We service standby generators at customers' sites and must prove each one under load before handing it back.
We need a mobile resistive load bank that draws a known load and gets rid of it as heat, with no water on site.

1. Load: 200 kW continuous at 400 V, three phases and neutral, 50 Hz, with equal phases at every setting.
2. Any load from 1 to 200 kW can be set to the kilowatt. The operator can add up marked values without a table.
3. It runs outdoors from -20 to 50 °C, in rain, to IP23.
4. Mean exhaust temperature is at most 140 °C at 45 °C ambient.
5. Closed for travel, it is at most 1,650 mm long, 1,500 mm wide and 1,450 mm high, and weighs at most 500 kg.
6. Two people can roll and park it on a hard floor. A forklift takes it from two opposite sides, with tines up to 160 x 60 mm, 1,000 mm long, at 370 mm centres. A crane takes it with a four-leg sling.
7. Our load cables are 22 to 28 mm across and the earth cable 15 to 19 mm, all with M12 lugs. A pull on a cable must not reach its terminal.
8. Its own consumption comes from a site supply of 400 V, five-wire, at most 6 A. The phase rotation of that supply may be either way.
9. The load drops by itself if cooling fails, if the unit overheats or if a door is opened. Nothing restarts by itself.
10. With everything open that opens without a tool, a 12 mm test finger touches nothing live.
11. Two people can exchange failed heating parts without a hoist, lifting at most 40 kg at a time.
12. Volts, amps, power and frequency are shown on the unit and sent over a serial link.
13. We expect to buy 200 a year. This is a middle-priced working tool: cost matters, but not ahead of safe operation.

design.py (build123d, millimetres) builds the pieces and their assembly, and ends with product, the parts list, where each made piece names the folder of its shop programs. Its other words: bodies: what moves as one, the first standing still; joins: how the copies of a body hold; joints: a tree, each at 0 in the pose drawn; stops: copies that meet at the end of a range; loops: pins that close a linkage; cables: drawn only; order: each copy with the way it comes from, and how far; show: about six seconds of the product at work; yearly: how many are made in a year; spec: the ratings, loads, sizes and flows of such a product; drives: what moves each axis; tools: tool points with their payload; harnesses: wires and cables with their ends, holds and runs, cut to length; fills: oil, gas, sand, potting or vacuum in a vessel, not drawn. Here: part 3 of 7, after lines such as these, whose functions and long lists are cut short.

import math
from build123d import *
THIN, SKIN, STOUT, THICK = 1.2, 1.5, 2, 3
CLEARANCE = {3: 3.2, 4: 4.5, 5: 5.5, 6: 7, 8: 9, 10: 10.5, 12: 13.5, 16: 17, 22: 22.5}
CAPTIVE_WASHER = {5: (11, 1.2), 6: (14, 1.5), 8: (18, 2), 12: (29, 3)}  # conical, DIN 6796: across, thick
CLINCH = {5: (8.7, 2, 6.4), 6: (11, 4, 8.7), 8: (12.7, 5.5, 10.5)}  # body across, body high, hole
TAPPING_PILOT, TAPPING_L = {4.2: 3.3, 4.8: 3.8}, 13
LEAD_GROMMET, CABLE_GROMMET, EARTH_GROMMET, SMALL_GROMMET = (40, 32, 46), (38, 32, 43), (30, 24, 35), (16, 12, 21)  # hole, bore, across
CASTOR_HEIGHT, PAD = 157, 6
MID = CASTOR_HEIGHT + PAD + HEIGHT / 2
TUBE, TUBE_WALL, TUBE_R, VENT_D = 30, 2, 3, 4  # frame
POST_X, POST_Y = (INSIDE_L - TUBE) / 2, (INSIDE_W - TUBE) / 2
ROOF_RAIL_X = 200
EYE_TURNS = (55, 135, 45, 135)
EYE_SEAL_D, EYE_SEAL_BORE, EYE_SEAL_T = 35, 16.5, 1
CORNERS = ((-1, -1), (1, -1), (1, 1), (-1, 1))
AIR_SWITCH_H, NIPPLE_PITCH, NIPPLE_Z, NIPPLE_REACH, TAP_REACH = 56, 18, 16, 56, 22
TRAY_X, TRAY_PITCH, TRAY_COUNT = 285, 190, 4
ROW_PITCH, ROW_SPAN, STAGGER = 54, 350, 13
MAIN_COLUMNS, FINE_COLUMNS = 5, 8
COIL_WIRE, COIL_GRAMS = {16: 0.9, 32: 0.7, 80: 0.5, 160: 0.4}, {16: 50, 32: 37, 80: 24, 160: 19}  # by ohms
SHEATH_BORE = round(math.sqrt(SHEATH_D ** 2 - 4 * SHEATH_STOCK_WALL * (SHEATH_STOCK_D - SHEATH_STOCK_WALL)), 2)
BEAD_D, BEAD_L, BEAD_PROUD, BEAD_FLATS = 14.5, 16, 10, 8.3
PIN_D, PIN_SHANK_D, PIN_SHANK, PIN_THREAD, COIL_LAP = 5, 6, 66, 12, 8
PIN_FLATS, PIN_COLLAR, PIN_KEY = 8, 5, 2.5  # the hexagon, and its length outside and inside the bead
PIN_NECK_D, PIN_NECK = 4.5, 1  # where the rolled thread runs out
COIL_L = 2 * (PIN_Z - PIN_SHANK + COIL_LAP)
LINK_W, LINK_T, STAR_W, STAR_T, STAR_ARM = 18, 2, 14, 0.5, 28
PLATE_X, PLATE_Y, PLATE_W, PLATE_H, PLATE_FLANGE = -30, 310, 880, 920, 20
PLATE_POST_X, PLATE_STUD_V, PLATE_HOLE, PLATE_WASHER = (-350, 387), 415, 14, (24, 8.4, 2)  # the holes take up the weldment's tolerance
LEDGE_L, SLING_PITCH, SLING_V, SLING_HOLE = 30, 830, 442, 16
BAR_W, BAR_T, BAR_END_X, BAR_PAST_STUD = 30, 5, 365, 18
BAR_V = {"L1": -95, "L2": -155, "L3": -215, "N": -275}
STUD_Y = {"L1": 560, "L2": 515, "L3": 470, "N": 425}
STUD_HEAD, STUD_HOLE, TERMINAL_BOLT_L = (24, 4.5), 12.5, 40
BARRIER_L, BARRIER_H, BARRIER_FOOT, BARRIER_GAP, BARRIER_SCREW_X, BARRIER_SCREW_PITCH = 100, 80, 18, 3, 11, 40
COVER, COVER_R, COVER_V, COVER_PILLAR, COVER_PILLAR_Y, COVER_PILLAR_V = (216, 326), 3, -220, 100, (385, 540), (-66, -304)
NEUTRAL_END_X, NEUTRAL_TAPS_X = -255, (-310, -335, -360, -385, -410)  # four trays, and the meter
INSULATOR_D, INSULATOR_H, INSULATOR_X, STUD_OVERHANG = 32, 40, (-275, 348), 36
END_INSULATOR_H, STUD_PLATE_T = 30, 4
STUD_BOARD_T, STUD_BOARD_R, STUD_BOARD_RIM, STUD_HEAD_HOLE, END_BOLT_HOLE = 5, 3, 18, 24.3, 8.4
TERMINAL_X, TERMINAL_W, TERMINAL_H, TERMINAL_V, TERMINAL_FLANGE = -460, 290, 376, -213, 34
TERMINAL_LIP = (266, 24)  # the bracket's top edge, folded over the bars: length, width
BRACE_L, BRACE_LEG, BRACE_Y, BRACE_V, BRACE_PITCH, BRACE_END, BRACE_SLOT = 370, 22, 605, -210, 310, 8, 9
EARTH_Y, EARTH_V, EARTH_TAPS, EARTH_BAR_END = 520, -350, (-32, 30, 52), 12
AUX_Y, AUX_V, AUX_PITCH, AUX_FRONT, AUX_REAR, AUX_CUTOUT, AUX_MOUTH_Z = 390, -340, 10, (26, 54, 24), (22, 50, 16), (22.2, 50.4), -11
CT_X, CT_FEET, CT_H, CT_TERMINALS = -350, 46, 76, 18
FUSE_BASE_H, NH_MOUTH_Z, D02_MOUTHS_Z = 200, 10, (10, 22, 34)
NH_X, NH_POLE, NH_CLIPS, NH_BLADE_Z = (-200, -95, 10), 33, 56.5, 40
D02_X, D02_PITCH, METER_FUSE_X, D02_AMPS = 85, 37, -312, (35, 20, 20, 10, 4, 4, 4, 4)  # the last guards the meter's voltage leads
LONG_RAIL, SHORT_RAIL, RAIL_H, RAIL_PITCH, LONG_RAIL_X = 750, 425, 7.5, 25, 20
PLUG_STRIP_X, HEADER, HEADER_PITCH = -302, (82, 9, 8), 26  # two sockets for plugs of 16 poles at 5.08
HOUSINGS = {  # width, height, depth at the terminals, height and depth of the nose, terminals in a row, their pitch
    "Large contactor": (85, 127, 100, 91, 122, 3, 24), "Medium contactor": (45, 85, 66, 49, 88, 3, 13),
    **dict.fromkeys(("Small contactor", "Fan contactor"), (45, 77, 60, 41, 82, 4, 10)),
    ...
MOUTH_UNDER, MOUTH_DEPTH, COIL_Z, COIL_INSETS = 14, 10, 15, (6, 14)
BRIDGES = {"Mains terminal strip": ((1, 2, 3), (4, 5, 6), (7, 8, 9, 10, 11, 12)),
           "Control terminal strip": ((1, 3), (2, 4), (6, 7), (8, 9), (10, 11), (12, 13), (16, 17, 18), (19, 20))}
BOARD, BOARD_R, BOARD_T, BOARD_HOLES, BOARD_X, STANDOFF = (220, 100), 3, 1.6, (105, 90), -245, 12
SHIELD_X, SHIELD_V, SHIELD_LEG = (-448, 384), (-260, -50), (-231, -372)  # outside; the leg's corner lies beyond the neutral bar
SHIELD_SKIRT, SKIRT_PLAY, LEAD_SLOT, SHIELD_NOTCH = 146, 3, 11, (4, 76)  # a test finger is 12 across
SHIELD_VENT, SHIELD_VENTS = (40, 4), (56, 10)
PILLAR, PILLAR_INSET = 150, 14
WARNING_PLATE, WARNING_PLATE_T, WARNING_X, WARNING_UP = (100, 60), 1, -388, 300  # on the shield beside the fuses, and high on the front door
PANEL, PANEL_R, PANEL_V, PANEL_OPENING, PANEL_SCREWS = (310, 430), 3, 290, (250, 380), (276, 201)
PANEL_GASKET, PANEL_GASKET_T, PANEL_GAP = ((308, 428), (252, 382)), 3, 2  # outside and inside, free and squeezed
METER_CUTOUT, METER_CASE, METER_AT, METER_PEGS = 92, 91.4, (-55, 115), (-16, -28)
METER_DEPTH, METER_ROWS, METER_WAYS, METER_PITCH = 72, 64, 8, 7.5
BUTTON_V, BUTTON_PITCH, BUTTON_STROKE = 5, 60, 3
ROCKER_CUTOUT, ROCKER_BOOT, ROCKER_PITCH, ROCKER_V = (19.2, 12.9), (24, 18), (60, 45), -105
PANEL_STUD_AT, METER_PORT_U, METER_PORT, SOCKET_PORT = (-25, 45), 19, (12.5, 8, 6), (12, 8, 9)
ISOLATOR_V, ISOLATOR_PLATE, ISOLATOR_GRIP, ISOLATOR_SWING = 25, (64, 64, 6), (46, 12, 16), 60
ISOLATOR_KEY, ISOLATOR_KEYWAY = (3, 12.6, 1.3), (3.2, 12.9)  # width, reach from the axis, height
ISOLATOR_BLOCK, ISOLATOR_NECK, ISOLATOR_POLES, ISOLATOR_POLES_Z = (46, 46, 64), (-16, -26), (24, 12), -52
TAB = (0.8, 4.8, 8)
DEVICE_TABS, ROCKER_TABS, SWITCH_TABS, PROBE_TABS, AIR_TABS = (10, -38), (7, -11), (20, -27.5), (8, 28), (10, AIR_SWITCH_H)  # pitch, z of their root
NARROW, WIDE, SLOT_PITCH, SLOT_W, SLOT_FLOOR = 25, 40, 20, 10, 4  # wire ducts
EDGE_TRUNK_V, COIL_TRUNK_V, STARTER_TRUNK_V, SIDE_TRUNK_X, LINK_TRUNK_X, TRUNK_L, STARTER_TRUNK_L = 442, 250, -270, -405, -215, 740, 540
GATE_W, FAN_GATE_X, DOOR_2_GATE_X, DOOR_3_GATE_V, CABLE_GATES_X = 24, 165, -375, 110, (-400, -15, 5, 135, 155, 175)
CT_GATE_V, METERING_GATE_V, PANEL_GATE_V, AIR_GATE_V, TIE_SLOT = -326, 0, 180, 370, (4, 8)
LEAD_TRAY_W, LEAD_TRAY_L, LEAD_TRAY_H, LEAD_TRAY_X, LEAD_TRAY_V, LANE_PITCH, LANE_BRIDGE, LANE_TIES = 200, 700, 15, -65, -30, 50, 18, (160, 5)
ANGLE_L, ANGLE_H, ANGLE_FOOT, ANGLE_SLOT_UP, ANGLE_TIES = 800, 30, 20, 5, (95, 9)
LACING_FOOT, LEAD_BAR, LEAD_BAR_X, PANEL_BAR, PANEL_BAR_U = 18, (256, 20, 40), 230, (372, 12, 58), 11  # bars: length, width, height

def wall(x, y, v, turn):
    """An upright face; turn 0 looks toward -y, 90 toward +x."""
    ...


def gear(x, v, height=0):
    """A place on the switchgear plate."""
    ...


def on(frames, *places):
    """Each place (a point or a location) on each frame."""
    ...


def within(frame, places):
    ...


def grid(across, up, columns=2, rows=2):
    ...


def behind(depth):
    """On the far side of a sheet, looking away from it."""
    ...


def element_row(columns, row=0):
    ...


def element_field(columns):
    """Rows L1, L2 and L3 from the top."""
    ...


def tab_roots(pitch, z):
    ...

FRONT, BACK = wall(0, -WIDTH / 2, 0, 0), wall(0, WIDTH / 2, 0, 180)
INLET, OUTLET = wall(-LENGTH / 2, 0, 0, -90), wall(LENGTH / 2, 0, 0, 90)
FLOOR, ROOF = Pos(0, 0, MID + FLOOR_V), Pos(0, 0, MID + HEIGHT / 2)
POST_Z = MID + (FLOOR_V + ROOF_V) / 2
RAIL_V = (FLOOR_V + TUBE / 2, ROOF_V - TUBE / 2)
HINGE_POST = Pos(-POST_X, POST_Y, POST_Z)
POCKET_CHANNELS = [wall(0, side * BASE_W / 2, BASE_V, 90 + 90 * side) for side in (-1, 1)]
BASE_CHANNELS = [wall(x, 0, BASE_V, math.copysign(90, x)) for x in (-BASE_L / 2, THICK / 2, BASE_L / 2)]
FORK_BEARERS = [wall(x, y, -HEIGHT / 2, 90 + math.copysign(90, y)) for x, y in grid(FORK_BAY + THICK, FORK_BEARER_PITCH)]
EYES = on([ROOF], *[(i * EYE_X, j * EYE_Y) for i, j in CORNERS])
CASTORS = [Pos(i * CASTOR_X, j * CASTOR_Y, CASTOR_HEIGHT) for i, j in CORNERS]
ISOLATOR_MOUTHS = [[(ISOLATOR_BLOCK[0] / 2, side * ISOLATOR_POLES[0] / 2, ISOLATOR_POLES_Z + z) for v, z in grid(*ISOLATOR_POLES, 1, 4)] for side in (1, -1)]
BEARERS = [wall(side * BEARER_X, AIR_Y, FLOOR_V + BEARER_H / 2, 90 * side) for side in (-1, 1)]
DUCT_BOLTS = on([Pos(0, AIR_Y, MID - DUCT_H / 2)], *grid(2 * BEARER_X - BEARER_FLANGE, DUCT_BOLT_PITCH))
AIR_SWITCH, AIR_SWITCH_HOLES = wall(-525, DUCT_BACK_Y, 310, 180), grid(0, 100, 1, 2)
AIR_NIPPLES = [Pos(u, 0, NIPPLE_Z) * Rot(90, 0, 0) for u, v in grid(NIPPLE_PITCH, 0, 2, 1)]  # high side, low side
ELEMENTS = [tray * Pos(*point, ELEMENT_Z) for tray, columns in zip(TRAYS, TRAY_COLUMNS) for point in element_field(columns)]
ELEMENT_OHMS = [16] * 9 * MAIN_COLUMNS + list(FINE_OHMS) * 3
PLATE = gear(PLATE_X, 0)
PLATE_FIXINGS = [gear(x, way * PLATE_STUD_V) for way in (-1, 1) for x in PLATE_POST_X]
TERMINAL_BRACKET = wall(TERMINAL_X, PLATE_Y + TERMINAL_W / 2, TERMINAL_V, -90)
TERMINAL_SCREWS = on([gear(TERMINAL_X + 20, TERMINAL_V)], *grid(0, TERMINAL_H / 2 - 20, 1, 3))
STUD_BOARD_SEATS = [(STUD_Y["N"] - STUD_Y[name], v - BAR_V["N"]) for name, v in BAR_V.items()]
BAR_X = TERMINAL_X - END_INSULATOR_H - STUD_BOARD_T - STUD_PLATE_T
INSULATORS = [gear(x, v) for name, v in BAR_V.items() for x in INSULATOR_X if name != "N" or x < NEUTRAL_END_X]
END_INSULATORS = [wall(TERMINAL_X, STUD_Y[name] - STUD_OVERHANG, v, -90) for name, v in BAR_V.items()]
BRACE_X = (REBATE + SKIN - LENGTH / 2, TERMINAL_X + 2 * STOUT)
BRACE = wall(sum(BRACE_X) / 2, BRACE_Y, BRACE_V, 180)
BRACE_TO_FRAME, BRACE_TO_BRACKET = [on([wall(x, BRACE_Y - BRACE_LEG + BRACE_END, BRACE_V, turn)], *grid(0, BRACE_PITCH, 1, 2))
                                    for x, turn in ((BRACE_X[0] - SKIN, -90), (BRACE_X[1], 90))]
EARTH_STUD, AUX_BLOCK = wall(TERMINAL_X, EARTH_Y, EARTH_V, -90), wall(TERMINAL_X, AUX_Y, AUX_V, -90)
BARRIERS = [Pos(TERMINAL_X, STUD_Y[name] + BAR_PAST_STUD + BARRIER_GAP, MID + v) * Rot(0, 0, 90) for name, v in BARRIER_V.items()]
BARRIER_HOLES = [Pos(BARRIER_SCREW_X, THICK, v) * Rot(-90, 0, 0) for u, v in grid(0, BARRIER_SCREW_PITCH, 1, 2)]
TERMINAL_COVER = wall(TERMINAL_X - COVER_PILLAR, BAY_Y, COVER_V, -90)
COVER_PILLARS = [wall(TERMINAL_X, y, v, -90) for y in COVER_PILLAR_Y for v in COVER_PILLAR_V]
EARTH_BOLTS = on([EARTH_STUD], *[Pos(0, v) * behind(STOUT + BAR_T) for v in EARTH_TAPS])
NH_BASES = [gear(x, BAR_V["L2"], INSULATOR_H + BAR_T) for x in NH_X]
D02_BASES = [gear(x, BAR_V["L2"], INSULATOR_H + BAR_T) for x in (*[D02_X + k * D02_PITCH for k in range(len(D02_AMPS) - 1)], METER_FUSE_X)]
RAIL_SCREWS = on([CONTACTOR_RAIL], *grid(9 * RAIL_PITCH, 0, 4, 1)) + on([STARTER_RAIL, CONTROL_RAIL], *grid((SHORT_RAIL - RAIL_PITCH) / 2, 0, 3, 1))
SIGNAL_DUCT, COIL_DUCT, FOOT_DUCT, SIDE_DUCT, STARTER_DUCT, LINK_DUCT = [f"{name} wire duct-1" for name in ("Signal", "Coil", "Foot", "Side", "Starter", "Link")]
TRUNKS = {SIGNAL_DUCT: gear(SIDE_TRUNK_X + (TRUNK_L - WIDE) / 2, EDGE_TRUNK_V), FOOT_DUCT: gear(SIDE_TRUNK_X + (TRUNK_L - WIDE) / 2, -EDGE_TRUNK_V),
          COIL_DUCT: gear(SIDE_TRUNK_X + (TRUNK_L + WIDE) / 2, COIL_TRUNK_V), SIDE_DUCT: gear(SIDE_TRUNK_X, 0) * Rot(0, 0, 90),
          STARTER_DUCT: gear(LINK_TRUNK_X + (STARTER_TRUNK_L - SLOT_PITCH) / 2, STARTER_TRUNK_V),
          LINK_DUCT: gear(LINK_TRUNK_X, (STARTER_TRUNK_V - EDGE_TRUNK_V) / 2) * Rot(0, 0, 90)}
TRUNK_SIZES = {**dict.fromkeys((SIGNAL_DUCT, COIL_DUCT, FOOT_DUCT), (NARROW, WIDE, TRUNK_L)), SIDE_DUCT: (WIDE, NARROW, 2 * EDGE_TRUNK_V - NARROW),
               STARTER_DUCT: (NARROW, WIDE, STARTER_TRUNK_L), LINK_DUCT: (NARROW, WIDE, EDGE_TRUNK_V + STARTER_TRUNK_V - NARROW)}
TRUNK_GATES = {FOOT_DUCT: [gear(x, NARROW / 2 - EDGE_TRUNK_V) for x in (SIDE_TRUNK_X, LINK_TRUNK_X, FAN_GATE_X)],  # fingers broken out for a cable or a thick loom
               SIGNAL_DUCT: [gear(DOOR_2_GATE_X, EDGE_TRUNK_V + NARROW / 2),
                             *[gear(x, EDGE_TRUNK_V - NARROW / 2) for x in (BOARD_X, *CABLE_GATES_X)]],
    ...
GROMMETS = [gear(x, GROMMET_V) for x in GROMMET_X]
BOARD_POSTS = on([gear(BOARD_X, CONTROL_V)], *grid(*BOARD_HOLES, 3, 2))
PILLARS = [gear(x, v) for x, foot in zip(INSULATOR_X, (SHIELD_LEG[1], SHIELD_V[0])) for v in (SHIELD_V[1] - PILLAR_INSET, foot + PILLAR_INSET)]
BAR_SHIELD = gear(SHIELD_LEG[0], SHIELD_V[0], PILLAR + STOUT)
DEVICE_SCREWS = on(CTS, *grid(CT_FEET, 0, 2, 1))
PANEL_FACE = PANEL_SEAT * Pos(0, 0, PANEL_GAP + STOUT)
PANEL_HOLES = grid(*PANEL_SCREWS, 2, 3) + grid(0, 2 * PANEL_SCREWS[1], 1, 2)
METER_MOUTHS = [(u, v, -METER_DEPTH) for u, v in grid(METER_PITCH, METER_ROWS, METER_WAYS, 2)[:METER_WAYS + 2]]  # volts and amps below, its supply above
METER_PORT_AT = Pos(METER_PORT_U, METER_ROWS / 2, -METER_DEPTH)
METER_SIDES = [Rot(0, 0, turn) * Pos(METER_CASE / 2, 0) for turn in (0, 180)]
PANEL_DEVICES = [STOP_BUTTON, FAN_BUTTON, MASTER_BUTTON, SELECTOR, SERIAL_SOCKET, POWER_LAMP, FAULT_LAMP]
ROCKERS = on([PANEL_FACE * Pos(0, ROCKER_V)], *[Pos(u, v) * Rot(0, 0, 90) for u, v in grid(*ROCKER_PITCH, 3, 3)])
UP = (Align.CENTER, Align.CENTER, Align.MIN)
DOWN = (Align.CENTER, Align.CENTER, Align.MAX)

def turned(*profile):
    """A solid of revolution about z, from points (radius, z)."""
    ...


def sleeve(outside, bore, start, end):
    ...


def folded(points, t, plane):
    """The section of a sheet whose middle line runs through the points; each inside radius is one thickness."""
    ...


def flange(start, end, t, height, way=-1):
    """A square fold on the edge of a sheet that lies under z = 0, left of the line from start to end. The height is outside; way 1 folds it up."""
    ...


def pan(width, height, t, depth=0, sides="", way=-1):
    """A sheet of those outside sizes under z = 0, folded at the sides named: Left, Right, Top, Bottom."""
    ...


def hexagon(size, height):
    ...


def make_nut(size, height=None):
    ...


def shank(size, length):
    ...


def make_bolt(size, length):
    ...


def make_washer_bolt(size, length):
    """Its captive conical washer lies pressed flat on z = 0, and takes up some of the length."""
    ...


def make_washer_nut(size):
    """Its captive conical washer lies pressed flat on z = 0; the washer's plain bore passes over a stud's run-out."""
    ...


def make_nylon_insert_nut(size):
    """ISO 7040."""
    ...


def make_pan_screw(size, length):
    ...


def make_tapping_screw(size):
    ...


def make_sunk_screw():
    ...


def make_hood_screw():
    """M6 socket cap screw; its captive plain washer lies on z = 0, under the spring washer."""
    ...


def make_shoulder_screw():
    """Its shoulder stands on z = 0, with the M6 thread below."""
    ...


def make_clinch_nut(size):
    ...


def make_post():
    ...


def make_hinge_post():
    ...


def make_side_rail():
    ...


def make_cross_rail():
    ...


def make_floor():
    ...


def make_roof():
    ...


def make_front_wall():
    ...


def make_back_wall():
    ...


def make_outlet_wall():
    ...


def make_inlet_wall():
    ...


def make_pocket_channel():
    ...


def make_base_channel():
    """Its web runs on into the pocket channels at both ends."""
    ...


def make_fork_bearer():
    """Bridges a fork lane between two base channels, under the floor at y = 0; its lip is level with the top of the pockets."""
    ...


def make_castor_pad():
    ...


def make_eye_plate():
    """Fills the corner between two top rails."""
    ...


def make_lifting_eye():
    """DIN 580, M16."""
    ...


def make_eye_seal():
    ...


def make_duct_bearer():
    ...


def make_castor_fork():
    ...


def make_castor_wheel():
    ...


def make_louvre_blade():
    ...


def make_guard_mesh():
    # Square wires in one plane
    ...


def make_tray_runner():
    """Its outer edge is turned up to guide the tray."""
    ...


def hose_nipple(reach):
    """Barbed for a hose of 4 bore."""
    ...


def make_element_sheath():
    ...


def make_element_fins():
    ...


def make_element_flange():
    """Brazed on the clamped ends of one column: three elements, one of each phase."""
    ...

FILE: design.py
def make_heating_coil(ohms):
    return sleeve(PIN_SHANK_D + 2 * COIL_WIRE[ohms], PIN_SHANK_D, -COIL_L / 2, COIL_L / 2)


def make_element_pin():
    """The cold end below z = 0; above it the M5 terminal, on a hexagon that a second spanner holds while the nut is tightened."""
    with BuildPart() as piece:
        Cylinder(PIN_D / 2, PIN_COLLAR + PIN_THREAD, align=UP)
        Cylinder(PIN_SHANK_D / 2, PIN_SHANK, align=DOWN)
        with BuildSketch(Plane.XY.offset(-PIN_KEY)):
            RegularPolygon(PIN_FLATS / 2, 6, major_radius=False)
        extrude(amount=PIN_KEY + PIN_COLLAR)
        add(sleeve(PIN_FLATS, PIN_NECK_D, PIN_COLLAR, PIN_COLLAR + PIN_NECK), mode=Mode.SUBTRACT)
    return piece.part


def make_element_bead():
    """Goes on last, over the pin's hexagon, into the wet silicone that seals the sheath's end."""
    with BuildPart() as piece:
        Cylinder(BEAD_D / 2, BEAD_PROUD, align=DOWN)
        Cylinder(SHEATH_BORE / 2 - 0.15, BEAD_L, align=DOWN)
        rims = piece.edges().filter_by(GeomType.CIRCLE).sort_by(Axis.Z)
        chamfer([rims[0], rims[-1]], 0.4)
        with BuildSketch():
            RegularPolygon(BEAD_FLATS / 2, 6, major_radius=False)
        extrude(amount=-BEAD_L, mode=Mode.SUBTRACT)
    return piece.part


def zigzag(points, width=LINK_W):
    with BuildSketch() as strip:
        for a, b in zip(points, points[1:]):
            SlotCenterPoint((Vector(*a) + Vector(*b)) / 2, b, width)
    return strip.sketch


def phase_link(points):
    with BuildPart() as piece:
        extrude(zigzag(points), amount=LINK_T, dir=(0, 0, 1))
        with Locations(*points):
            Hole(CLEARANCE[5] / 2)
    return piece.part


def make_row_link():
    return phase_link(element_row(MAIN_COLUMNS))


def make_pair_link():
    return phase_link(element_row(FINE_COLUMNS)[-2:])


def make_main_star_link():
    """Each outer row hangs on the middle one by a long free arm, as one phase alone may grow by 5."""
    middle = element_row(MAIN_COLUMNS)
    with BuildPart() as piece:
        with BuildSketch():
            add(zigzag(middle))
            for row in (-1, 1):
                outer, arm = element_row(MAIN_COLUMNS, row), element_row(MAIN_COLUMNS, row / 2)
                add(zigzag(outer))
                add(zigzag([outer[1], *arm[1:], middle[-1]], STAR_W))
        extrude(amount=-LINK_T)
        with Locations(*element_field(MAIN_COLUMNS)):
            Hole(CLEARANCE[5] / 2)
    return piece.part


def make_fine_star_link():
    """Joins one column only, by three thin arms that let each element grow by itself."""
    with BuildPart() as piece:
        with BuildSketch() as outline:
            with Locations((STAR_ARM, 0)):
                Rectangle(STAR_W, 2 * ROW_PITCH + STAR_W)
            with GridLocations(0, ROW_PITCH, 1, 3):
                Rectangle(STAR_ARM, STAR_W, align=(Align.MIN, Align.CENTER))
                Circle(STAR_W / 2)
            fillet(outline.vertices().filter_by_position(Axis.X, STAR_W, 2 * STAR_ARM), 5)
        extrude(amount=-STAR_T)
        with GridLocations(0, ROW_PITCH, 1, 3):
            Hole(CLEARANCE[5] / 2)
    return piece.part


# ======== Switchgear

def make_switchgear_plate():
    with BuildPart() as piece:
        add(pan(PLATE_W, PLATE_H, STOUT, PLATE_FLANGE, "LRTB", 1))
        with Locations(*within(PLATE, PLATE_FIXINGS)):
            Hole(PLATE_HOLE / 2)
        with Locations((0, SLING_V)), GridLocations(SLING_PITCH, 0, 2, 1):
            Hole(SLING_HOLE / 2)  # for lifting hooks
        with Locations(*within(PLATE, INSULATORS)):
            Hole(CLEARANCE[8] / 2)
        with Locations(*within(PLATE, RAIL_SCREWS + TERMINAL_SCREWS)):
            Hole(TAPPING_PILOT[4.8] / 2)
        with Locations(*within(PLATE, DEVICE_SCREWS)):
            Hole(TAPPING_PILOT[4.2] / 2)
        with Locations(*within(PLATE, PILLARS)):
            Hole(CLINCH[5][2] / 2)
        with Locations(*within(PLATE, BOARD_POSTS)):
            Hole(4.2 / 2)
        with Locations(*within(PLATE, GROMMETS)):
            Hole(LEAD_GROMMET[0] / 2)  # each takes all three phases of its steps
    return piece.part


def make_terminal_bracket():
    """All four bars pass through one window, so that no steel closes round a single phase."""
    window = wall(TERMINAL_X, PLATE_Y + INSULATOR_H + BAR_T / 2, (BAR_V["L1"] + BAR_V["N"]) / 2, -90)
    root = TERMINAL_H / 2 - 2 * STOUT
    with BuildPart() as piece:
        with Locations((0, -STOUT)):
            add(pan(TERMINAL_W, TERMINAL_H - 2 * STOUT, STOUT, TERMINAL_FLANGE, "RB"))
        add(flange((TERMINAL_LIP[0] - TERMINAL_W / 2, root), (-TERMINAL_W / 2, root), STOUT, TERMINAL_LIP[1], 1))
        with BuildSketch():
            with Locations(*within(TERMINAL_BRACKET, [window])):
                RectangleRounded(BAR_T + 36, BAR_V["L1"] - BAR_V["N"] + BAR_W + 36, 5)
            with Locations(*within(TERMINAL_BRACKET, [AUX_BLOCK])):
                Rectangle(*AUX_CUTOUT)
        extrude(amount=-STOUT, mode=Mode.SUBTRACT)
        with Locations(*within(TERMINAL_BRACKET, END_INSULATORS + EARTH_BOLTS)):
            Hole(CLEARANCE[8] / 2)
        with Locations(*within(TERMINAL_BRACKET, [EARTH_STUD])):
            Hole(CLEARANCE[12] / 2)
        with Locations(*within(TERMINAL_BRACKET, on(BARRIERS, *BARRIER_HOLES))):
            Hole(TAPPING_PILOT[4.2] / 2)
        with Locations(*within(TERMINAL_BRACKET, COVER_PILLARS)):
            Hole(CLINCH[5][2] / 2)
        with Locations(*within(TERMINAL_BRACKET, TERMINAL_SCREWS)):
            Hole(CLEARANCE[5] / 2, THICK)
        with Locations(*within(TERMINAL_BRACKET, BRACE_TO_BRACKET)):
            Hole(TAPPING_PILOT[4.8] / 2)
    return piece.part


def make_terminal_brace():
    """A channel from the bracket's free edge to the terminal door's frame, which shuts that side of the bay. Slots take up the weldment's tolerance."""
    with BuildPart() as piece:
        add(pan(BRACE_X[1] - BRACE_X[0], BRACE_L, STOUT, BRACE_LEG, "LR"))
        with BuildSketch(*within(BRACE, BRACE_TO_BRACKET)):
            SlotOverall(BRACE_SLOT, CLEARANCE[5])
        extrude(amount=-STOUT, mode=Mode.SUBTRACT)
        with BuildSketch(*within(BRACE, on(BARRIERS[:1], *BARRIER_HOLES))):
            SlotCenterPoint((-BRACE_END, 0), (0, 0), CLEARANCE[6])  # clears the barrier's screws
        extrude(amount=-TAPPING_L, mode=Mode.SUBTRACT)
        with Locations(*within(BRACE, BRACE_TO_FRAME)):
            Hole(TAPPING_PILOT[4.8] / 2, TAPPING_L)
    return piece.part


def make_busbar(name):
    """30 x 5 bar, built from the inside of its bend; the short leg carries the M12 stud for the load cable's lug."""
    back = PLATE_Y + INSULATOR_H
    end = NEUTRAL_END_X if name == "N" else BAR_END_X
    line = [(end - BAR_X, BAR_T / 2), (-BAR_T / 2, BAR_T / 2), (-BAR_T / 2, STUD_Y[name] + BAR_PAST_STUD - back)]
    with BuildPart() as piece:
        extrude(folded(line, BAR_T, Plane.XY), amount=BAR_W / 2, both=True)
        with Locations(Plane.YZ):
            with Locations((STUD_Y[name] - back, 0)):
                Hole(CLEARANCE[12] / 2)
            with Locations((STUD_Y[name] - STUD_OVERHANG - back, 0)):
                Hole(CLEARANCE[8] / 2)
        with Locations(Plane.XZ):
            with Locations(*[(x - BAR_X, 0) for x in INSULATOR_X if x < end]):
                Hole(CLEARANCE[8] / 2)
            if name == "N":
                with Locations(*[(x - BAR_X, 0) for x in NEUTRAL_TAPS_X]):
                    Hole(CLINCH[6][2] / 2)
    return piece.part


def make_stud_plate():
    """Lies behind a bar's end with the M12 stud welded in; the insulator's bolt passes through it, so the stud can neither turn in the bar nor push out."""
    with BuildPart() as piece:
        with BuildSketch():
            with Locations((STUD_OVERHANG / 2, 0)):
                RectangleRounded(STUD_OVERHANG + BAR_W, BAR_W, 5)
        extrude(amount=-STUD_PLATE_T)
        Hole(STUD_HOLE / 2)
        with Locations((STUD_OVERHANG, 0)):
            Hole(CLEARANCE[8] / 2)
    return piece.part


def stud_board_corners():
    """Anticlockwise from the top; the steps pass the phase barriers."""
    (top_u, top_v), rim, far = STUD_BOARD_SEATS[0], STUD_BOARD_RIM, STUD_OVERHANG + STUD_BOARD_RIM
    levels = [top_v + rim, *[v - rim for u, v in STUD_BOARD_SEATS]]
    steps = [(u - rim, level) for k, (u, v) in enumerate(STUD_BOARD_SEATS) for level in levels[k:k + 2]]
    return [*steps, (far, -rim), (far, rim), (top_u + far, top_v + rim)]


def make_stud_board():
    """Ties the four end insulators together. The studs' heads sit in it, so a spanner on a terminal nut cannot swing a bar about its end bolt."""
    with BuildPart() as piece:
        with BuildSketch() as outline:
            Polygon(*stud_board_corners(), align=None)
            fillet(outline.vertices(), STUD_BOARD_R)
        extrude(amount=STUD_BOARD_T)
        with Locations(*STUD_BOARD_SEATS):
            Hole(STUD_HEAD_HOLE / 2)
            with Locations((STUD_OVERHANG, 0)):
                Hole(END_BOLT_HOLE / 2)
    return piece.part


def make_earth_bar():
    """Built round the M12 earth stud, along z; each protective conductor has a bolt of its own."""
    with BuildPart() as piece:
        with Locations((0, 0, EARTH_TAPS[0] - EARTH_BAR_END)):
            Box(BAR_W, BAR_T, EARTH_TAPS[-1] - EARTH_TAPS[0] + 2 * EARTH_BAR_END, align=UP)
        with Locations(Plane.XZ):
            Hole(CLEARANCE[12] / 2)
            with Locations(*[(0, v) for v in EARTH_TAPS]):
                Hole(CLEARANCE[8] / 2)
    return piece.part


def make_phase_barrier():
    """An angle that stands before a bar's end, so that the lug of the next phase cannot swing against it."""
    with BuildPart() as piece:
        with BuildSketch():
            Rectangle(BARRIER_FOOT, THICK, align=Align.MIN)
            Rectangle(THICK, BARRIER_H, align=Align.MIN)
        extrude(amount=BARRIER_L / 2, both=True)
        with Locations(*BARRIER_HOLES):
            Hole(CLEARANCE[4] / 2)
    return piece.part


def make_terminal_cover():
    """Fills the terminal door's opening, in front of the studs; it comes off only with a tool."""
    with BuildPart() as piece:
        with BuildSketch():
            RectangleRounded(*COVER, COVER_R)
        extrude(amount=THICK)
        with Locations(*on(within(TERMINAL_COVER, COVER_PILLARS), (0, 0, COVER_PILLAR))):
            Hole(CLEARANCE[6] / 2)
    return piece.part


def make_warning_plate():
    with BuildPart() as piece:
        with BuildSketch():
            RectangleRounded(*WARNING_PLATE, 3)
        extrude(amount=WARNING_PLATE_T)
    return piece.part


def make_standoff_insulator(height):
    rim, middle = INSULATOR_D / 2, height / 2
    with BuildPart() as piece:
        add(turned((0, 0), (rim, 0), (rim, 0.2 * height), (rim - 4, 0.3 * height), (rim - 4, middle - 3), (rim - 1, middle - 1), (rim - 1, middle), (0, middle)))
        Hole(8 / 2, height // 3)
        mirror(about=Plane.XY.offset(middle))
    return piece.part


def make_current_transformer():
    """CT window for a 30 x 10 bar."""
    with BuildPart() as piece:
        Box(30, 52, CT_H, align=UP)
        fillet(piece.edges().filter_by(Axis.X).group_by(Axis.Z)[-1], 8)
        Box(CT_FEET + 12, 20, THICK, align=UP)
        with Locations((0, 0, INSULATOR_H + BAR_T / 2)):
            Box(30, BAR_W + 1, 11, mode=Mode.SUBTRACT)
        with Locations((0, 0, CT_H)), GridLocations(0, CT_TERMINALS, 1, 2):
            Cylinder(4, 4, align=UP)
        with GridLocations(CT_FEET, 0, 2, 1):
            Hole(CLEARANCE[4] / 2)
    return piece.part


def bar_clip(width, height):
    """A housing that clips over three 30 x 5 bars at 60 centres."""
    with BuildPart() as piece:
        with Locations((0, 0, -BAR_T - 6)):
            Box(width, FUSE_BASE_H, height + BAR_T + 6, align=UP)
        chamfer(piece.edges().filter_by(Axis.X).group_by(Axis.Z)[-1], 4)
        with GridLocations(0, BAR_V["L1"] - BAR_V["L2"], 1, 3):
            Box(width, BAR_W, BAR_T, align=DOWN, mode=Mode.SUBTRACT)
            Box(width, BAR_W - 1.2, BAR_T + 6, align=DOWN, mode=Mode.SUBTRACT)
    return piece.part


def make_nh_fuse_base():
    """Three-pole NH00 base; the outgoing terminals open upward."""
    with BuildPart() as piece:
        add(bar_clip(3 * NH_POLE + 1, 24))
        with Locations((0, 0, 24)):
            with GridLocations(NH_POLE, 0, 2, 1):
                Box(2, 150, 60, align=UP)
            with GridLocations(NH_POLE, NH_CLIPS + 16, 3, 2):
                Box(12, 16, NH_BLADE_Z + 15 - 24, align=UP)
        with Locations((0, 0, NH_BLADE_Z)), GridLocations(NH_POLE, 0, 3, 1):
            Box(6, 100, 15, align=UP, mode=Mode.SUBTRACT)
        with Locations((0, FUSE_BASE_H / 2, NH_MOUTH_Z)), GridLocations(NH_POLE, 0, 3, 1):
            Box(14, 2 * MOUTH_DEPTH, 12, mode=Mode.SUBTRACT)
    return piece.part


def make_nh_fuse_link():
    """NH00 fuse; z = 0 is the blades' lower edge."""
    with BuildPart() as piece:
        with Locations((0, 0, -12)):
            Box(29, 49, 42, align=UP)
        fillet(piece.edges().filter_by(Axis.Y), 3)
        Box(6, 78.5, 15, align=UP)
        with GridLocations(0, 47, 1, 2):
            Box(6, 2, 35, align=UP)
            with Locations((0, 0, 35)):
                Box(10, 2, 10, align=UP)
    return piece.part


def make_d02_fuse_base():
    """Three-pole base with D02 links under E18 screw caps."""
    with BuildPart() as piece:
        add(bar_clip(27, 48))
        with Locations((0, -10, 48)), GridLocations(0, 50, 1, 3):
            add(turned((0, 0), (10, 0), (10, 5), (12.5, 5), (11.5, 22), (4, 22), (4, 20), (0, 20)))
        with Locations(*[(0, FUSE_BASE_H / 2, z) for z in D02_MOUTHS_Z]):
            Box(9, 2 * MOUTH_DEPTH, 8, mode=Mode.SUBTRACT)
    return piece.part


def make_din_rail(length):
    """DIN rail 35 x 7.5 to IEC 60715."""
    with BuildPart() as piece:
        with BuildSketch(Plane.YZ):
            Polygon((0, 0), (13.5, 0), (13.5, RAIL_H - 1), (17.5, RAIL_H - 1), (17.5, RAIL_H), (12.5, RAIL_H), (12.5, 1), (0, 1), align=None)
            mirror(about=Plane.YZ)
        extrude(amount=length / 2, both=True)
        with BuildSketch():
            with GridLocations(RAIL_PITCH, 0, length // RAIL_PITCH, 1):
                SlotOverall(15, 5.3)
        extrude(amount=1, mode=Mode.SUBTRACT)
    return piece.part


def rail_device(kind):
    """A housing on a DIN foot, with a row of screw terminals above and below; z = 0 is the rail's front."""
    width, height, shoulder, nose, depth, ways, pitch = HOUSINGS[kind]
    mouth = max(min(0.65 * pitch, 7), pitch - 10)
    with BuildPart() as piece:
        with Locations((0, 0, -4.5)):
            Box(width, height, shoulder + 4.5, align=UP)
        Box(width, nose, depth, align=UP)
        chamfer(piece.edges().filter_by(Axis.X).group_by(Axis.Z)[-1], 1.5)
        Box(width, 35.3, 1.2, align=DOWN, mode=Mode.SUBTRACT)
        Box(width, 32.6, 4.5, align=DOWN, mode=Mode.SUBTRACT)
        with Locations((0, 0, shoulder - MOUTH_UNDER)), GridLocations(pitch, height, ways, 2):
            Box(mouth, 2 * MOUTH_DEPTH, mouth, mode=Mode.SUBTRACT)
        with Locations((0, 0, shoulder)), GridLocations(pitch, (height + nose) / 2, ways, 2):
            Hole(mouth / 2, 4)
    return piece.part


def make_contactor(kind):
    width, height = HOUSINGS[kind][:2]
    with BuildPart() as piece:
        add(rail_device(kind))
        with Locations(piece.faces().sort_by(Axis.Z)[-1].center()):
            Box(width / 3, 10, 2, align=DOWN, mode=Mode.SUBTRACT)  # position flag
        with Locations(*[(inset - width / 2, height / 2, COIL_Z) for inset in COIL_INSETS]):
            Box(5, 2 * MOUTH_DEPTH, 5, mode=Mode.SUBTRACT)  # coil terminals A1 and A2
    return piece.part


def make_breaker(kind):
    with BuildPart() as piece:
        add(rail_device(kind))
        with Locations(piece.faces().sort_by(Axis.Z)[-1].center() + (0, 6)):
            Box(HOUSINGS[kind][0] - 8, 7, 9, align=UP)
    return piece.part


def make_motor_breaker():
    """The fourth way is its auxiliary contact."""
    with BuildPart() as piece:
        add(rail_device("Motor breaker"))
        with Locations(piece.faces().sort_by(Axis.Z)[-1].center() - (7, 5)), GridLocations(18, 0, 2, 1):
            Box(13, 16, 5, align=UP)
    return piece.part

def make_terminal_strip(kind):
    """Feed-through terminals between two end stops; plug-in bridges lie in two shafts along the nose."""
    width, height, shoulder, nose, depth, ways, pitch = HOUSINGS[kind]
    with BuildPart() as piece:
        add(rail_device(kind))
        extrude(piece.faces().filter_by(Axis.X).filter_by(lambda face: abs(face.center().X) > width / 2 - 0.1), amount=5)
        with Locations((0, 0, shoulder - 1)), GridLocations(pitch, 0, ways + 1, 1):
            Box(0.4, height, depth, align=UP, mode=Mode.SUBTRACT)
        for k, bridge in enumerate(BRIDGES[kind]):
            with Locations(((bridge[0] + bridge[-1] - ways - 1) * pitch / 2, 2.5 * (-1) ** k, depth)):
                Box((bridge[-1] - bridge[0] + 0.7) * pitch, 3, 2, align=UP)
    return piece.part


def make_plug_strip():
    """Each row of terminals leads to a coded socket in the front."""
    with BuildPart() as piece:
        add(rail_device("Plug strip"))
        with Locations(piece.faces().sort_by(Axis.Z)[-1].center()), GridLocations(0, HEADER_PITCH, 1, 2):
            Box(*HEADER, align=DOWN, mode=Mode.SUBTRACT)
    return piece.part


def make_phase_monitor():
    return rail_device("Phase monitor")


def make_enable_relay():
    return rail_device("Enable relay")


def make_controller():
    return rail_device("Controller")


def make_power_supply():
    return rail_device("Power supply")


def make_cabinet_thermostat():
    with BuildPart() as piece:
        add(rail_device("Cabinet thermostat"))
        with Locations(piece.faces().sort_by(Axis.Z)[-1].center()):
            Cylinder(9, 3, align=UP)
    return piece.part


def make_air_pressure_switch():
    with BuildPart() as piece:
        add(turned((0, 0), (40, 0), (40, 28), (30, 30), (28, AIR_SWITCH_H), (0, AIR_SWITCH_H)))
        with BuildSketch():
            SlotOverall(114, 14, rotation=90)
        extrude(amount=THICK)
        with Locations(*AIR_NIPPLES):
            add(hose_nipple(NIPPLE_REACH))
        with Locations(*tab_roots(*AIR_TABS)):
            Box(*TAB, align=UP)
        with Locations(*AIR_SWITCH_HOLES):
            Hole(CLEARANCE[5] / 2)
    return piece.part


def make_auxiliary_terminal_block():
    """Five ways through the bracket: the auxiliary lead's cores go in from the front, each beside its lever, and the wires behind leave sideways."""
    half = AUX_REAR[0] / 2
    with BuildPart() as piece:
        Box(*AUX_FRONT, align=UP)
        Box(*AUX_REAR, align=DOWN)
        with BuildSketch(Plane.XZ):
            Polygon((-half, -7), (half, -7), (half + 0.5, -STOUT), (-half - 0.5, -STOUT), align=None)  # sprung barbs, drawn solid
        extrude(amount=AUX_PITCH, both=True)
        with GridLocations(0, AUX_PITCH, 1, 5):
            with Locations((7, 0, AUX_FRONT[2])):
                Hole(3, MOUTH_DEPTH)
            with Locations((-5, 0, AUX_FRONT[2])):
                Box(14, 7, THICK, align=UP)
            with Locations((0, 0, AUX_MOUTH_Z)), GridLocations(AUX_REAR[0], 0, 2, 1):
                Box(2 * MOUTH_DEPTH, 6, 6, mode=Mode.SUBTRACT)
    return piece.part


def make_relay_board():
    with BuildPart() as piece:
        with BuildSketch():
            RectangleRounded(*BOARD, BOARD_R)
        extrude(amount=BOARD_T)
        with Locations(*grid(*BOARD_HOLES, 3, 2)):
            Hole(CLEARANCE[3] / 2)
    return piece.part


def make_pillar(length):
    with BuildPart() as piece:
        add(hexagon(6, length))
        add(shank(5, 6))
        with Locations((0, 0, length)):
            Hole(5 / 2, 12)
    return piece.part


def make_bar_shield():
    """A hood over all four bars and the fuses, built from the inside corner of its leg; its open end meets the terminal bracket.
    The skirts reach down to the plate, and pass over each lead by a slot that is narrower than a finger."""
    right, left = [SHIELD_LEG[0] - x for x in SHIELD_X]
    top, foot, bend, bars = SHIELD_V[1] - SHIELD_V[0], SHIELD_LEG[1] - SHIELD_V[0], 2 * STOUT, INSULATOR_H + BAR_T
    corners = [(right, top - bend), (left + bend, top - bend), (left + bend, bend), (-STOUT, bend),
               (-STOUT, bend + STOUT), (0, bend + STOUT), (0, foot + bend), (right, foot + bend)]
    leads = [*[(place.position.X, SHIELD_V[1], bars + NH_MOUTH_Z) for place in on(NH_BASES, *grid(NH_POLE, 0, 3, 1))],
             *[(place.position.X, SHIELD_V[1], bars + D02_MOUTHS_Z[-1]) for place in D02_BASES],
             *[(x, SHIELD_LEG[1], bars + BAR_T) for x in NEUTRAL_TAPS_X[:TRAY_COUNT]]]
    notches = [*[(x, v, LEAD_SLOT, height + LEAD_SLOT) for x, v, height in leads],
               *[(SIDE_TRUNK_X, v, WIDE + 2 * SKIRT_PLAY, NARROW + SKIRT_PLAY) for v in (SHIELD_V[1], SHIELD_LEG[1])],
               (TRUNKS[STARTER_DUCT].position.X, SHIELD_V[0], STARTER_TRUNK_L + 2 * bend, WIDE + SKIRT_PLAY)]
    with BuildPart() as piece:
        with BuildSketch():
            Polygon(*corners, align=None)
            with Locations((right, foot + 2 * bend)):
                Rectangle(*SHIELD_NOTCH, align=(Align.MAX, Align.MIN), mode=Mode.SUBTRACT)  # passes the earth bar's bolts
            with Locations((SHIELD_LEG[0] - sum(INSULATOR_X) / 2, top / 2)), GridLocations(SHIELD_VENTS[0], top - 2 * PILLAR_INSET, SHIELD_VENTS[1], 2):
                SlotOverall(*SHIELD_VENT, mode=Mode.SUBTRACT)
        extrude(amount=-STOUT)
        for start, end in (*zip(corners, corners[1:4]), ((bend, foot + bend), corners[-1])):
            add(flange(start, end, STOUT, SHIELD_SKIRT))
        with Locations(Plane.XZ.offset(-foot)):
            add(flange((bend, -bend - STOUT), (bend, -SHIELD_SKIRT), STOUT, -foot - SKIRT_PLAY))  # the lowest skirt turns up beside the leg
        for x, v, width, height in notches:
            with Locations(*within(BAR_SHIELD, [gear(x, v)])):
                Box(width, bend + 1, height, align=UP, mode=Mode.SUBTRACT)
        with Locations(*on(within(BAR_SHIELD, PILLARS), (0, 0, PILLAR))):
            Hole(CLEARANCE[6] / 2)
    return piece.part


# ======== What carries the wiring

def make_wire_duct(duct):
    """Slotted trunking with its lid on."""
    width, height, length = TRUNK_SIZES[duct]
    with BuildPart() as piece:
        with BuildSketch(Plane.YZ):
            with Locations((0, height / 2)):
                Rectangle(width, height)
                Rectangle(width - 3, height - 3, mode=Mode.SUBTRACT)
        extrude(amount=length / 2, both=True)
        with Locations((0, 0, SLOT_FLOOR)), GridLocations(SLOT_PITCH, 0, length // SLOT_PITCH, 1):
            Box(SLOT_W, width, height - SLOT_FLOOR - 3, align=UP, mode=Mode.SUBTRACT)
        for gate in within(TRUNKS[duct], TRUNK_GATES.get(duct, [])):
            with Locations(Pos(gate.position) * Pos(0, 0, height / 2)):
                Box(GATE_W, 4, height - 3, mode=Mode.SUBTRACT)
    return piece.part


def make_lead_tray():
    """Keeps the load leads off the duct's wall, in four lanes; each tie goes through a pair of slots."""
    with BuildPart() as piece:
        add(pan(LEAD_TRAY_W, LEAD_TRAY_L, THIN, LEAD_TRAY_H, "LR"))
        with BuildSketch():
            with GridLocations(LANE_PITCH, LANE_TIES[0], TRAY_COUNT, LANE_TIES[1]), GridLocations(LANE_BRIDGE, 0, 2, 1):
                RectangleRounded(*TIE_SLOT, 1)
        extrude(amount=-THIN, mode=Mode.SUBTRACT)
    return piece.part


def make_tie_angle():
    """Welded on by its foot; ties go through the slots and round the free edge."""
    with BuildPart() as piece:
        add(pan(ANGLE_L, ANGLE_H, SKIN, ANGLE_FOOT, "B"))
        with BuildSketch():
            with Locations((0, ANGLE_SLOT_UP)), GridLocations(ANGLE_TIES[0], 0, ANGLE_TIES[1], 1):
                RectangleRounded(*TIE_SLOT, 1, rotation=90)
        extrude(amount=-SKIN, mode=Mode.SUBTRACT)
    return piece.part


def make_lacing_bar(length, width, height):
    """A raised strip on two feet that a loom is tied along."""
    end, low, high = length / 2, STOUT / 2, height - STOUT / 2
    leg = end - LACING_FOOT
    with BuildPart() as piece:
        extrude(folded([(-end, low), (-leg, low), (-leg, high), (leg, high), (leg, low), (end, low)], STOUT, Plane.XZ), amount=width / 2, both=True)
    return piece.part


# ======== Control panel; devices have the panel's face at z = 0

def make_control_panel():
    with BuildPart() as piece:
        with BuildSketch():
            RectangleRounded(*PANEL, PANEL_R)
            with Locations(METER_AT):
                Rectangle(METER_CUTOUT, METER_CUTOUT, mode=Mode.SUBTRACT)  # cutout for a 96 meter
            with Locations(*within(PANEL_FACE, ROCKERS)):
                Rectangle(*ROCKER_CUTOUT, mode=Mode.SUBTRACT)
        extrude(amount=-STOUT)
        with Locations(*within(PANEL_FACE, PANEL_DEVICES)):
            Hole(CLEARANCE[22] / 2)  # 22 mm holes
        with Locations(*PANEL_HOLES):
            Hole(CLEARANCE[5] / 2)
    return piece.part


def make_panel_gasket():
    """The panel squeezes it by a third."""
    with BuildPart() as piece:
        with BuildSketch():
            RectangleRounded(*PANEL_GASKET[0], PANEL_R)
            RectangleRounded(*PANEL_GASKET[1], PANEL_R, mode=Mode.SUBTRACT)
        extrude(amount=PANEL_GASKET_T)
        with Locations(*PANEL_HOLES):
            Hole(CLEARANCE[5] / 2)
    return piece.part


def make_power_meter():
    with BuildPart() as piece:
        with BuildSketch():
            RectangleRounded(96, 96, 3)
        extrude(amount=10)
        with Locations((0, 10, 10)):
            Box(76, 54, 1, align=DOWN, mode=Mode.SUBTRACT)
        with Locations((0, -32, 10)), GridLocations(19, 0, 4, 1):
            Box(12, 7, 1, align=UP)
        Box(METER_CASE, METER_CASE, 60, align=DOWN)
        with Locations(*on(METER_SIDES, *[Pos(0, 0, z) * Rot(0, 90, 0) for z in METER_PEGS])):
            Hole(2.5, 4)
        with GridLocations(0, METER_ROWS, 1, 2):
            Box((METER_WAYS + 1) * METER_PITCH, 12, METER_DEPTH, align=DOWN)
        with Locations(*METER_MOUTHS):
            Box(5, 5, 2 * MOUTH_DEPTH, mode=Mode.SUBTRACT)
        with Locations(METER_PORT_AT):
            Box(*METER_PORT, align=UP, mode=Mode.SUBTRACT)  # socket for a plug of three poles at 3.81
    return piece.part


def make_meter_clip():
    # It hooks into the meter's side and is screwed up against the back of the panel
    with BuildPart() as piece:
        with Locations((2.5, 0, -STOUT)):
            Box(5, 14, 32, align=DOWN)
        with Locations(*[Pos(0, 0, z) * Rot(0, 90, 0) for z in METER_PEGS]):
            Cylinder(2.53, 3.5, align=DOWN)
    return piece.part


def make_step_switch():
    """A rubber boot covers rocker and bezel, and seals on the panel."""
    with BuildPart() as piece:
        with BuildSketch():
            RectangleRounded(*ROCKER_BOOT, 2)
        extrude(amount=THICK)
        Box(19, 12.7, -ROCKER_TABS[1], align=DOWN)
        with BuildSketch(Plane.XZ):
            Polygon((-9, THICK), (9, THICK), (9, 6), (-9, 4), align=None)
        extrude(amount=6, both=True)
        with BuildSketch(Plane.XZ):
            Polygon((-9.5, -8), (9.5, -8), (10, -STOUT), (-10, -STOUT), align=None)  # sprung barbs, drawn solid
        extrude(amount=3, both=True)
        with Locations(*tab_roots(*ROCKER_TABS)):
            Box(*TAB[:2], 6.1, align=DOWN)
    return piece.part


def panel_barrel():
    """A 22 mm device: bezel and M22 x 1 barrel."""
    back = DEVICE_TABS[1]
    return turned((0, back), (10, back), (10, -16), (11, -16), (11, 0), (14.5, 0), (14.5, 2), (13, 4), (0, 4))


def panel_device():
    with BuildPart() as piece:
        add(panel_barrel())
        with Locations(*tab_roots(*DEVICE_TABS)):
            Box(*TAB, align=DOWN)
    return piece.part


def make_button_body():
    with BuildPart() as piece:
        add(panel_device())
        Hole(5.05, 10)
        with Locations((0, 0, -10)):
            Cylinder(7.05, 4 + BUTTON_STROKE, align=DOWN, mode=Mode.SUBTRACT)
    return piece.part


def button(across, high):
    neck = 4 + BUTTON_STROKE
    with BuildPart() as piece:
        add(turned((0, -14), (7, -14), (7, -10), (5, -10), (5, neck), (across / 2, neck), (across / 2, neck + high), (0, neck + high)))
        fillet(piece.edges().filter_by(GeomType.CIRCLE).sort_by(Axis.Z)[-1], high / 2)
    return piece.part


def make_button_cap():
    return button(20, 4)


def make_stop_mushroom():
    return button(40, 16)


def make_selector_body():
    with BuildPart() as piece:
        add(panel_device())
        Hole(5.05, 14)
        with Locations((0, 0, -12)):
            Cylinder(8.05, 4.1, 180, align=(None, None, Align.CENTER), mode=Mode.SUBTRACT)
    return piece.part


def make_selector_knob():
    with BuildPart() as piece:
        add(turned((0, -13.9), (5, -13.9), (5, 4.2), (11, 4.2), (11, 8), (0, 8)))
        with Locations((0, 0, -12)):
            Cylinder(8, 3.8, 90, align=(None, None, Align.CENTER))
        with BuildSketch(Plane.XY.offset(8)):
            SlotOverall(21, 7, rotation=45)
        extrude(amount=12)
    return piece.part


def make_signal_lamp():
    with BuildPart() as piece:
        add(panel_device())
        Cylinder(11, 13, align=UP)
        fillet(piece.edges().sort_by(Axis.Z)[-1], 4)
    return piece.part


def make_serial_socket():
    with BuildPart() as piece:
        add(panel_barrel())
        add(sleeve(20, 16, 4, 12))
        add(sleeve(*SOCKET_PORT[:2], DEVICE_TABS[1], DEVICE_TABS[1] + SOCKET_PORT[2]), mode=Mode.SUBTRACT)  # M12 socket
        with Locations((0, 0, 4)), PolarLocations(4.5, 5):
            Hole(0.8, 8)
    return piece.part


def isolator_neck(play):
    """The grooved end of the barrel, or the socket that snaps over it."""
    (root, tip), radius = ISOLATOR_NECK, 10 + play
    return turned((0, tip), (radius - 1, tip), (radius, tip + 3), (radius - 0.5, tip + 3), (radius - 0.5, tip + 5), (radius, tip + 6), (radius, root), (0, root))


def make_isolator_head():
    """A 22 mm device with a square front plate; a key keeps it from turning in the wall."""
    with BuildPart() as piece:
        with BuildSketch():
            RectangleRounded(*ISOLATOR_PLATE[:2], 5)
        extrude(amount=ISOLATOR_PLATE[2])
        Cylinder(22 / 2, -ISOLATOR_NECK[0], align=DOWN)
        Box(*ISOLATOR_KEY, align=(Align.CENTER, Align.MIN, Align.MAX))
        add(isolator_neck(0))
        Hole(5.05)
        with Locations((0, 0, -12)):
            Cylinder(8.05, 4.1, 180, align=(None, None, Align.CENTER), mode=Mode.SUBTRACT)
    return piece.part


def make_isolator_handle():
    hub = ISOLATOR_PLATE[2] + 0.2
    with BuildPart() as piece:
        add(turned((0, ISOLATOR_NECK[1] + 0.2), (5, ISOLATOR_NECK[1] + 0.2), (5, hub), (25, hub), (24, hub + 4), (0, hub + 4)))
        with Locations(Pos(0, 0, -12) * Rot(0, 0, ISOLATOR_SWING)):
            Cylinder(8, 3.8, 180 - 2 * ISOLATOR_SWING, align=(None, None, Align.CENTER))
        with BuildSketch(Plane.XY.offset(hub + 4)):
            SlotOverall(*ISOLATOR_GRIP[:2], rotation=90)
        extrude(amount=ISOLATOR_GRIP[2])
        with Locations(Pos(0, -ISOLATOR_GRIP[0] / 4, hub + 4 + ISOLATOR_GRIP[2] / 2) * Rot(0, 90, 0)):
            Hole(4)
    return piece.part


def make_isolator_block():
    """Four cam stages; the supply comes in at the upper row of terminals."""
    with BuildPart() as piece:
        with Locations((0, 0, ISOLATOR_NECK[0])):
            Box(*ISOLATOR_BLOCK, align=DOWN)
        fillet(piece.edges().filter_by(Axis.Z), 4)
        add(isolator_neck(0.1), mode=Mode.SUBTRACT)
        with Locations(*sum(ISOLATOR_MOUTHS, [])):
            Box(2 * MOUTH_DEPTH, 6, 6, mode=Mode.SUBTRACT)
    return piece.part


if __name__ == "__main__":
    post, side_rail, cross_rail = make_post(), make_side_rail(), make_cross_rail()
    nut = {size: make_nut(size) for size in (10, 16, 20, 22)}
    washer_nut, clinch_nut = {size: make_washer_nut(size) for size in CAPTIVE_WASHER}, {size: make_clinch_nut(size) for size in CLINCH}
    bolt_m6x12, bolt_m8x12, bolt_m8x16 = make_washer_bolt(6, 12), make_washer_bolt(8, 12), make_washer_bolt(8, 16)
    sunk_screw, tapping_screw, shoulder_screw = make_sunk_screw(), make_tapping_screw(4.8), make_shoulder_screw()
    screw_m4x8, screw_m5x8, hood_screw = make_pan_screw(4, 8), make_pan_screw(5, 8), make_hood_screw()
    castor_fork, castor_wheel, louvre_blade, guard_mesh = make_castor_fork(), make_castor_wheel(), make_louvre_blade(), make_guard_mesh()
    sheath, fins, element_flange = make_element_sheath(), make_element_fins(), make_element_flange()
    pin, bead, coil = make_element_pin(), make_element_bead(), {ohms: make_heating_coil(ohms) for ohms in COIL_WIRE}
    row_link, insulator, d02_base = make_row_link(), make_standoff_insulator(INSULATOR_H), make_d02_fuse_base()
    runner, small_contactor, nh_link = make_tray_runner(), make_contactor("Small contactor"), make_nh_fuse_link()
    castor_bolt, door_nut, device_screw = make_bolt(8, 12), make_nylon_insert_nut(5), make_tapping_screw(4.2)
    coils = {ohms: [place for place, rated in zip(ELEMENTS, ELEMENT_OHMS) if rated == ohms] for ohms in COIL_WIRE}
    d02 = {amps: [place for place, rated in zip(D02_BASES, D02_AMPS) if rated == amps] for amps in D02_AMPS}
    bar = {name: Location((BAR_X, PLATE_Y + INSULATOR_H, MID + v)) for name, v in BAR_V.items()}

    assembly = Compound(children=[
        FLOOR * make_floor(),  # Floor-1
        *[Pos(i * POST_X, j * POST_Y, POST_Z) * Rot(0, 0, 90 + 90 * i) * post for i, j in CORNERS[:3]],  # Post
        *[Pos(x, PLATE_Y - STOUT - TUBE / 2, POST_Z) * post for x in PLATE_POST_X],  # Post
        HINGE_POST * make_hinge_post(),  # Hinge post-1
        *[Pos(0, j * POST_Y, MID + v) * Rot(0, 0, 90 - 90 * j) * Rot(0, 90, 0) * side_rail for v in RAIL_V for j in (-1, 1)],  # Side rail
        *[Pos(i * POST_X, 0, MID + v) * Rot(0, 0, -90 * i) * Rot(0, 90, 0) * cross_rail for v in RAIL_V for i in (-1, 1)],  # Cross rail
        *[Pos(i * ROOF_RAIL_X, 0, MID + RAIL_V[1]) * Rot(0, 0, -90 * i) * Rot(0, 90, 0) * cross_rail for i in (-1, 1)],  # Cross rail
        FRONT * make_front_wall(),  # Front wall-1
        BACK * make_back_wall(),  # Back wall-1
        INLET * make_inlet_wall(),  # Inlet wall-1
        OUTLET * make_outlet_wall(),  # Outlet wall-1
        ROOF * make_roof(),  # Roof-1
        *[place * make_pocket_channel() for place in POCKET_CHANNELS],  # Pocket channel
        *[place * make_base_channel() for place in BASE_CHANNELS],  # Base channel
        *[place * make_fork_bearer() for place in FORK_BEARERS],  # Fork bearer
        *[place * make_castor_pad() for place in CASTORS],  # Castor pad
        *[place * Pos(0, 0, -SKIN - PAD / 2) * Rot(90 - 90 * j, 90 - 90 * i, 0) * make_eye_plate() for place, (i, j) in zip(EYES, CORNERS)],  # Eye plate
        *[place * behind(SKIN + PAD) * nut[16] for place in EYES],  # Eye weld nut
        *[place * make_eye_seal() for place in EYES],  # Eye seal
        *[place * Pos(0, 0, EYE_SEAL_T) * Rot(0, 0, turn) * make_lifting_eye() for place, turn in zip(EYES, EYE_TURNS)],  # Lifting eye
        *[place * make_duct_bearer() for place in BEARERS],  # Duct bearer
        *[place * behind(THIN + THICK) * clinch_nut[6] for place in DUCT_BOLTS],  # Duct clinch nut
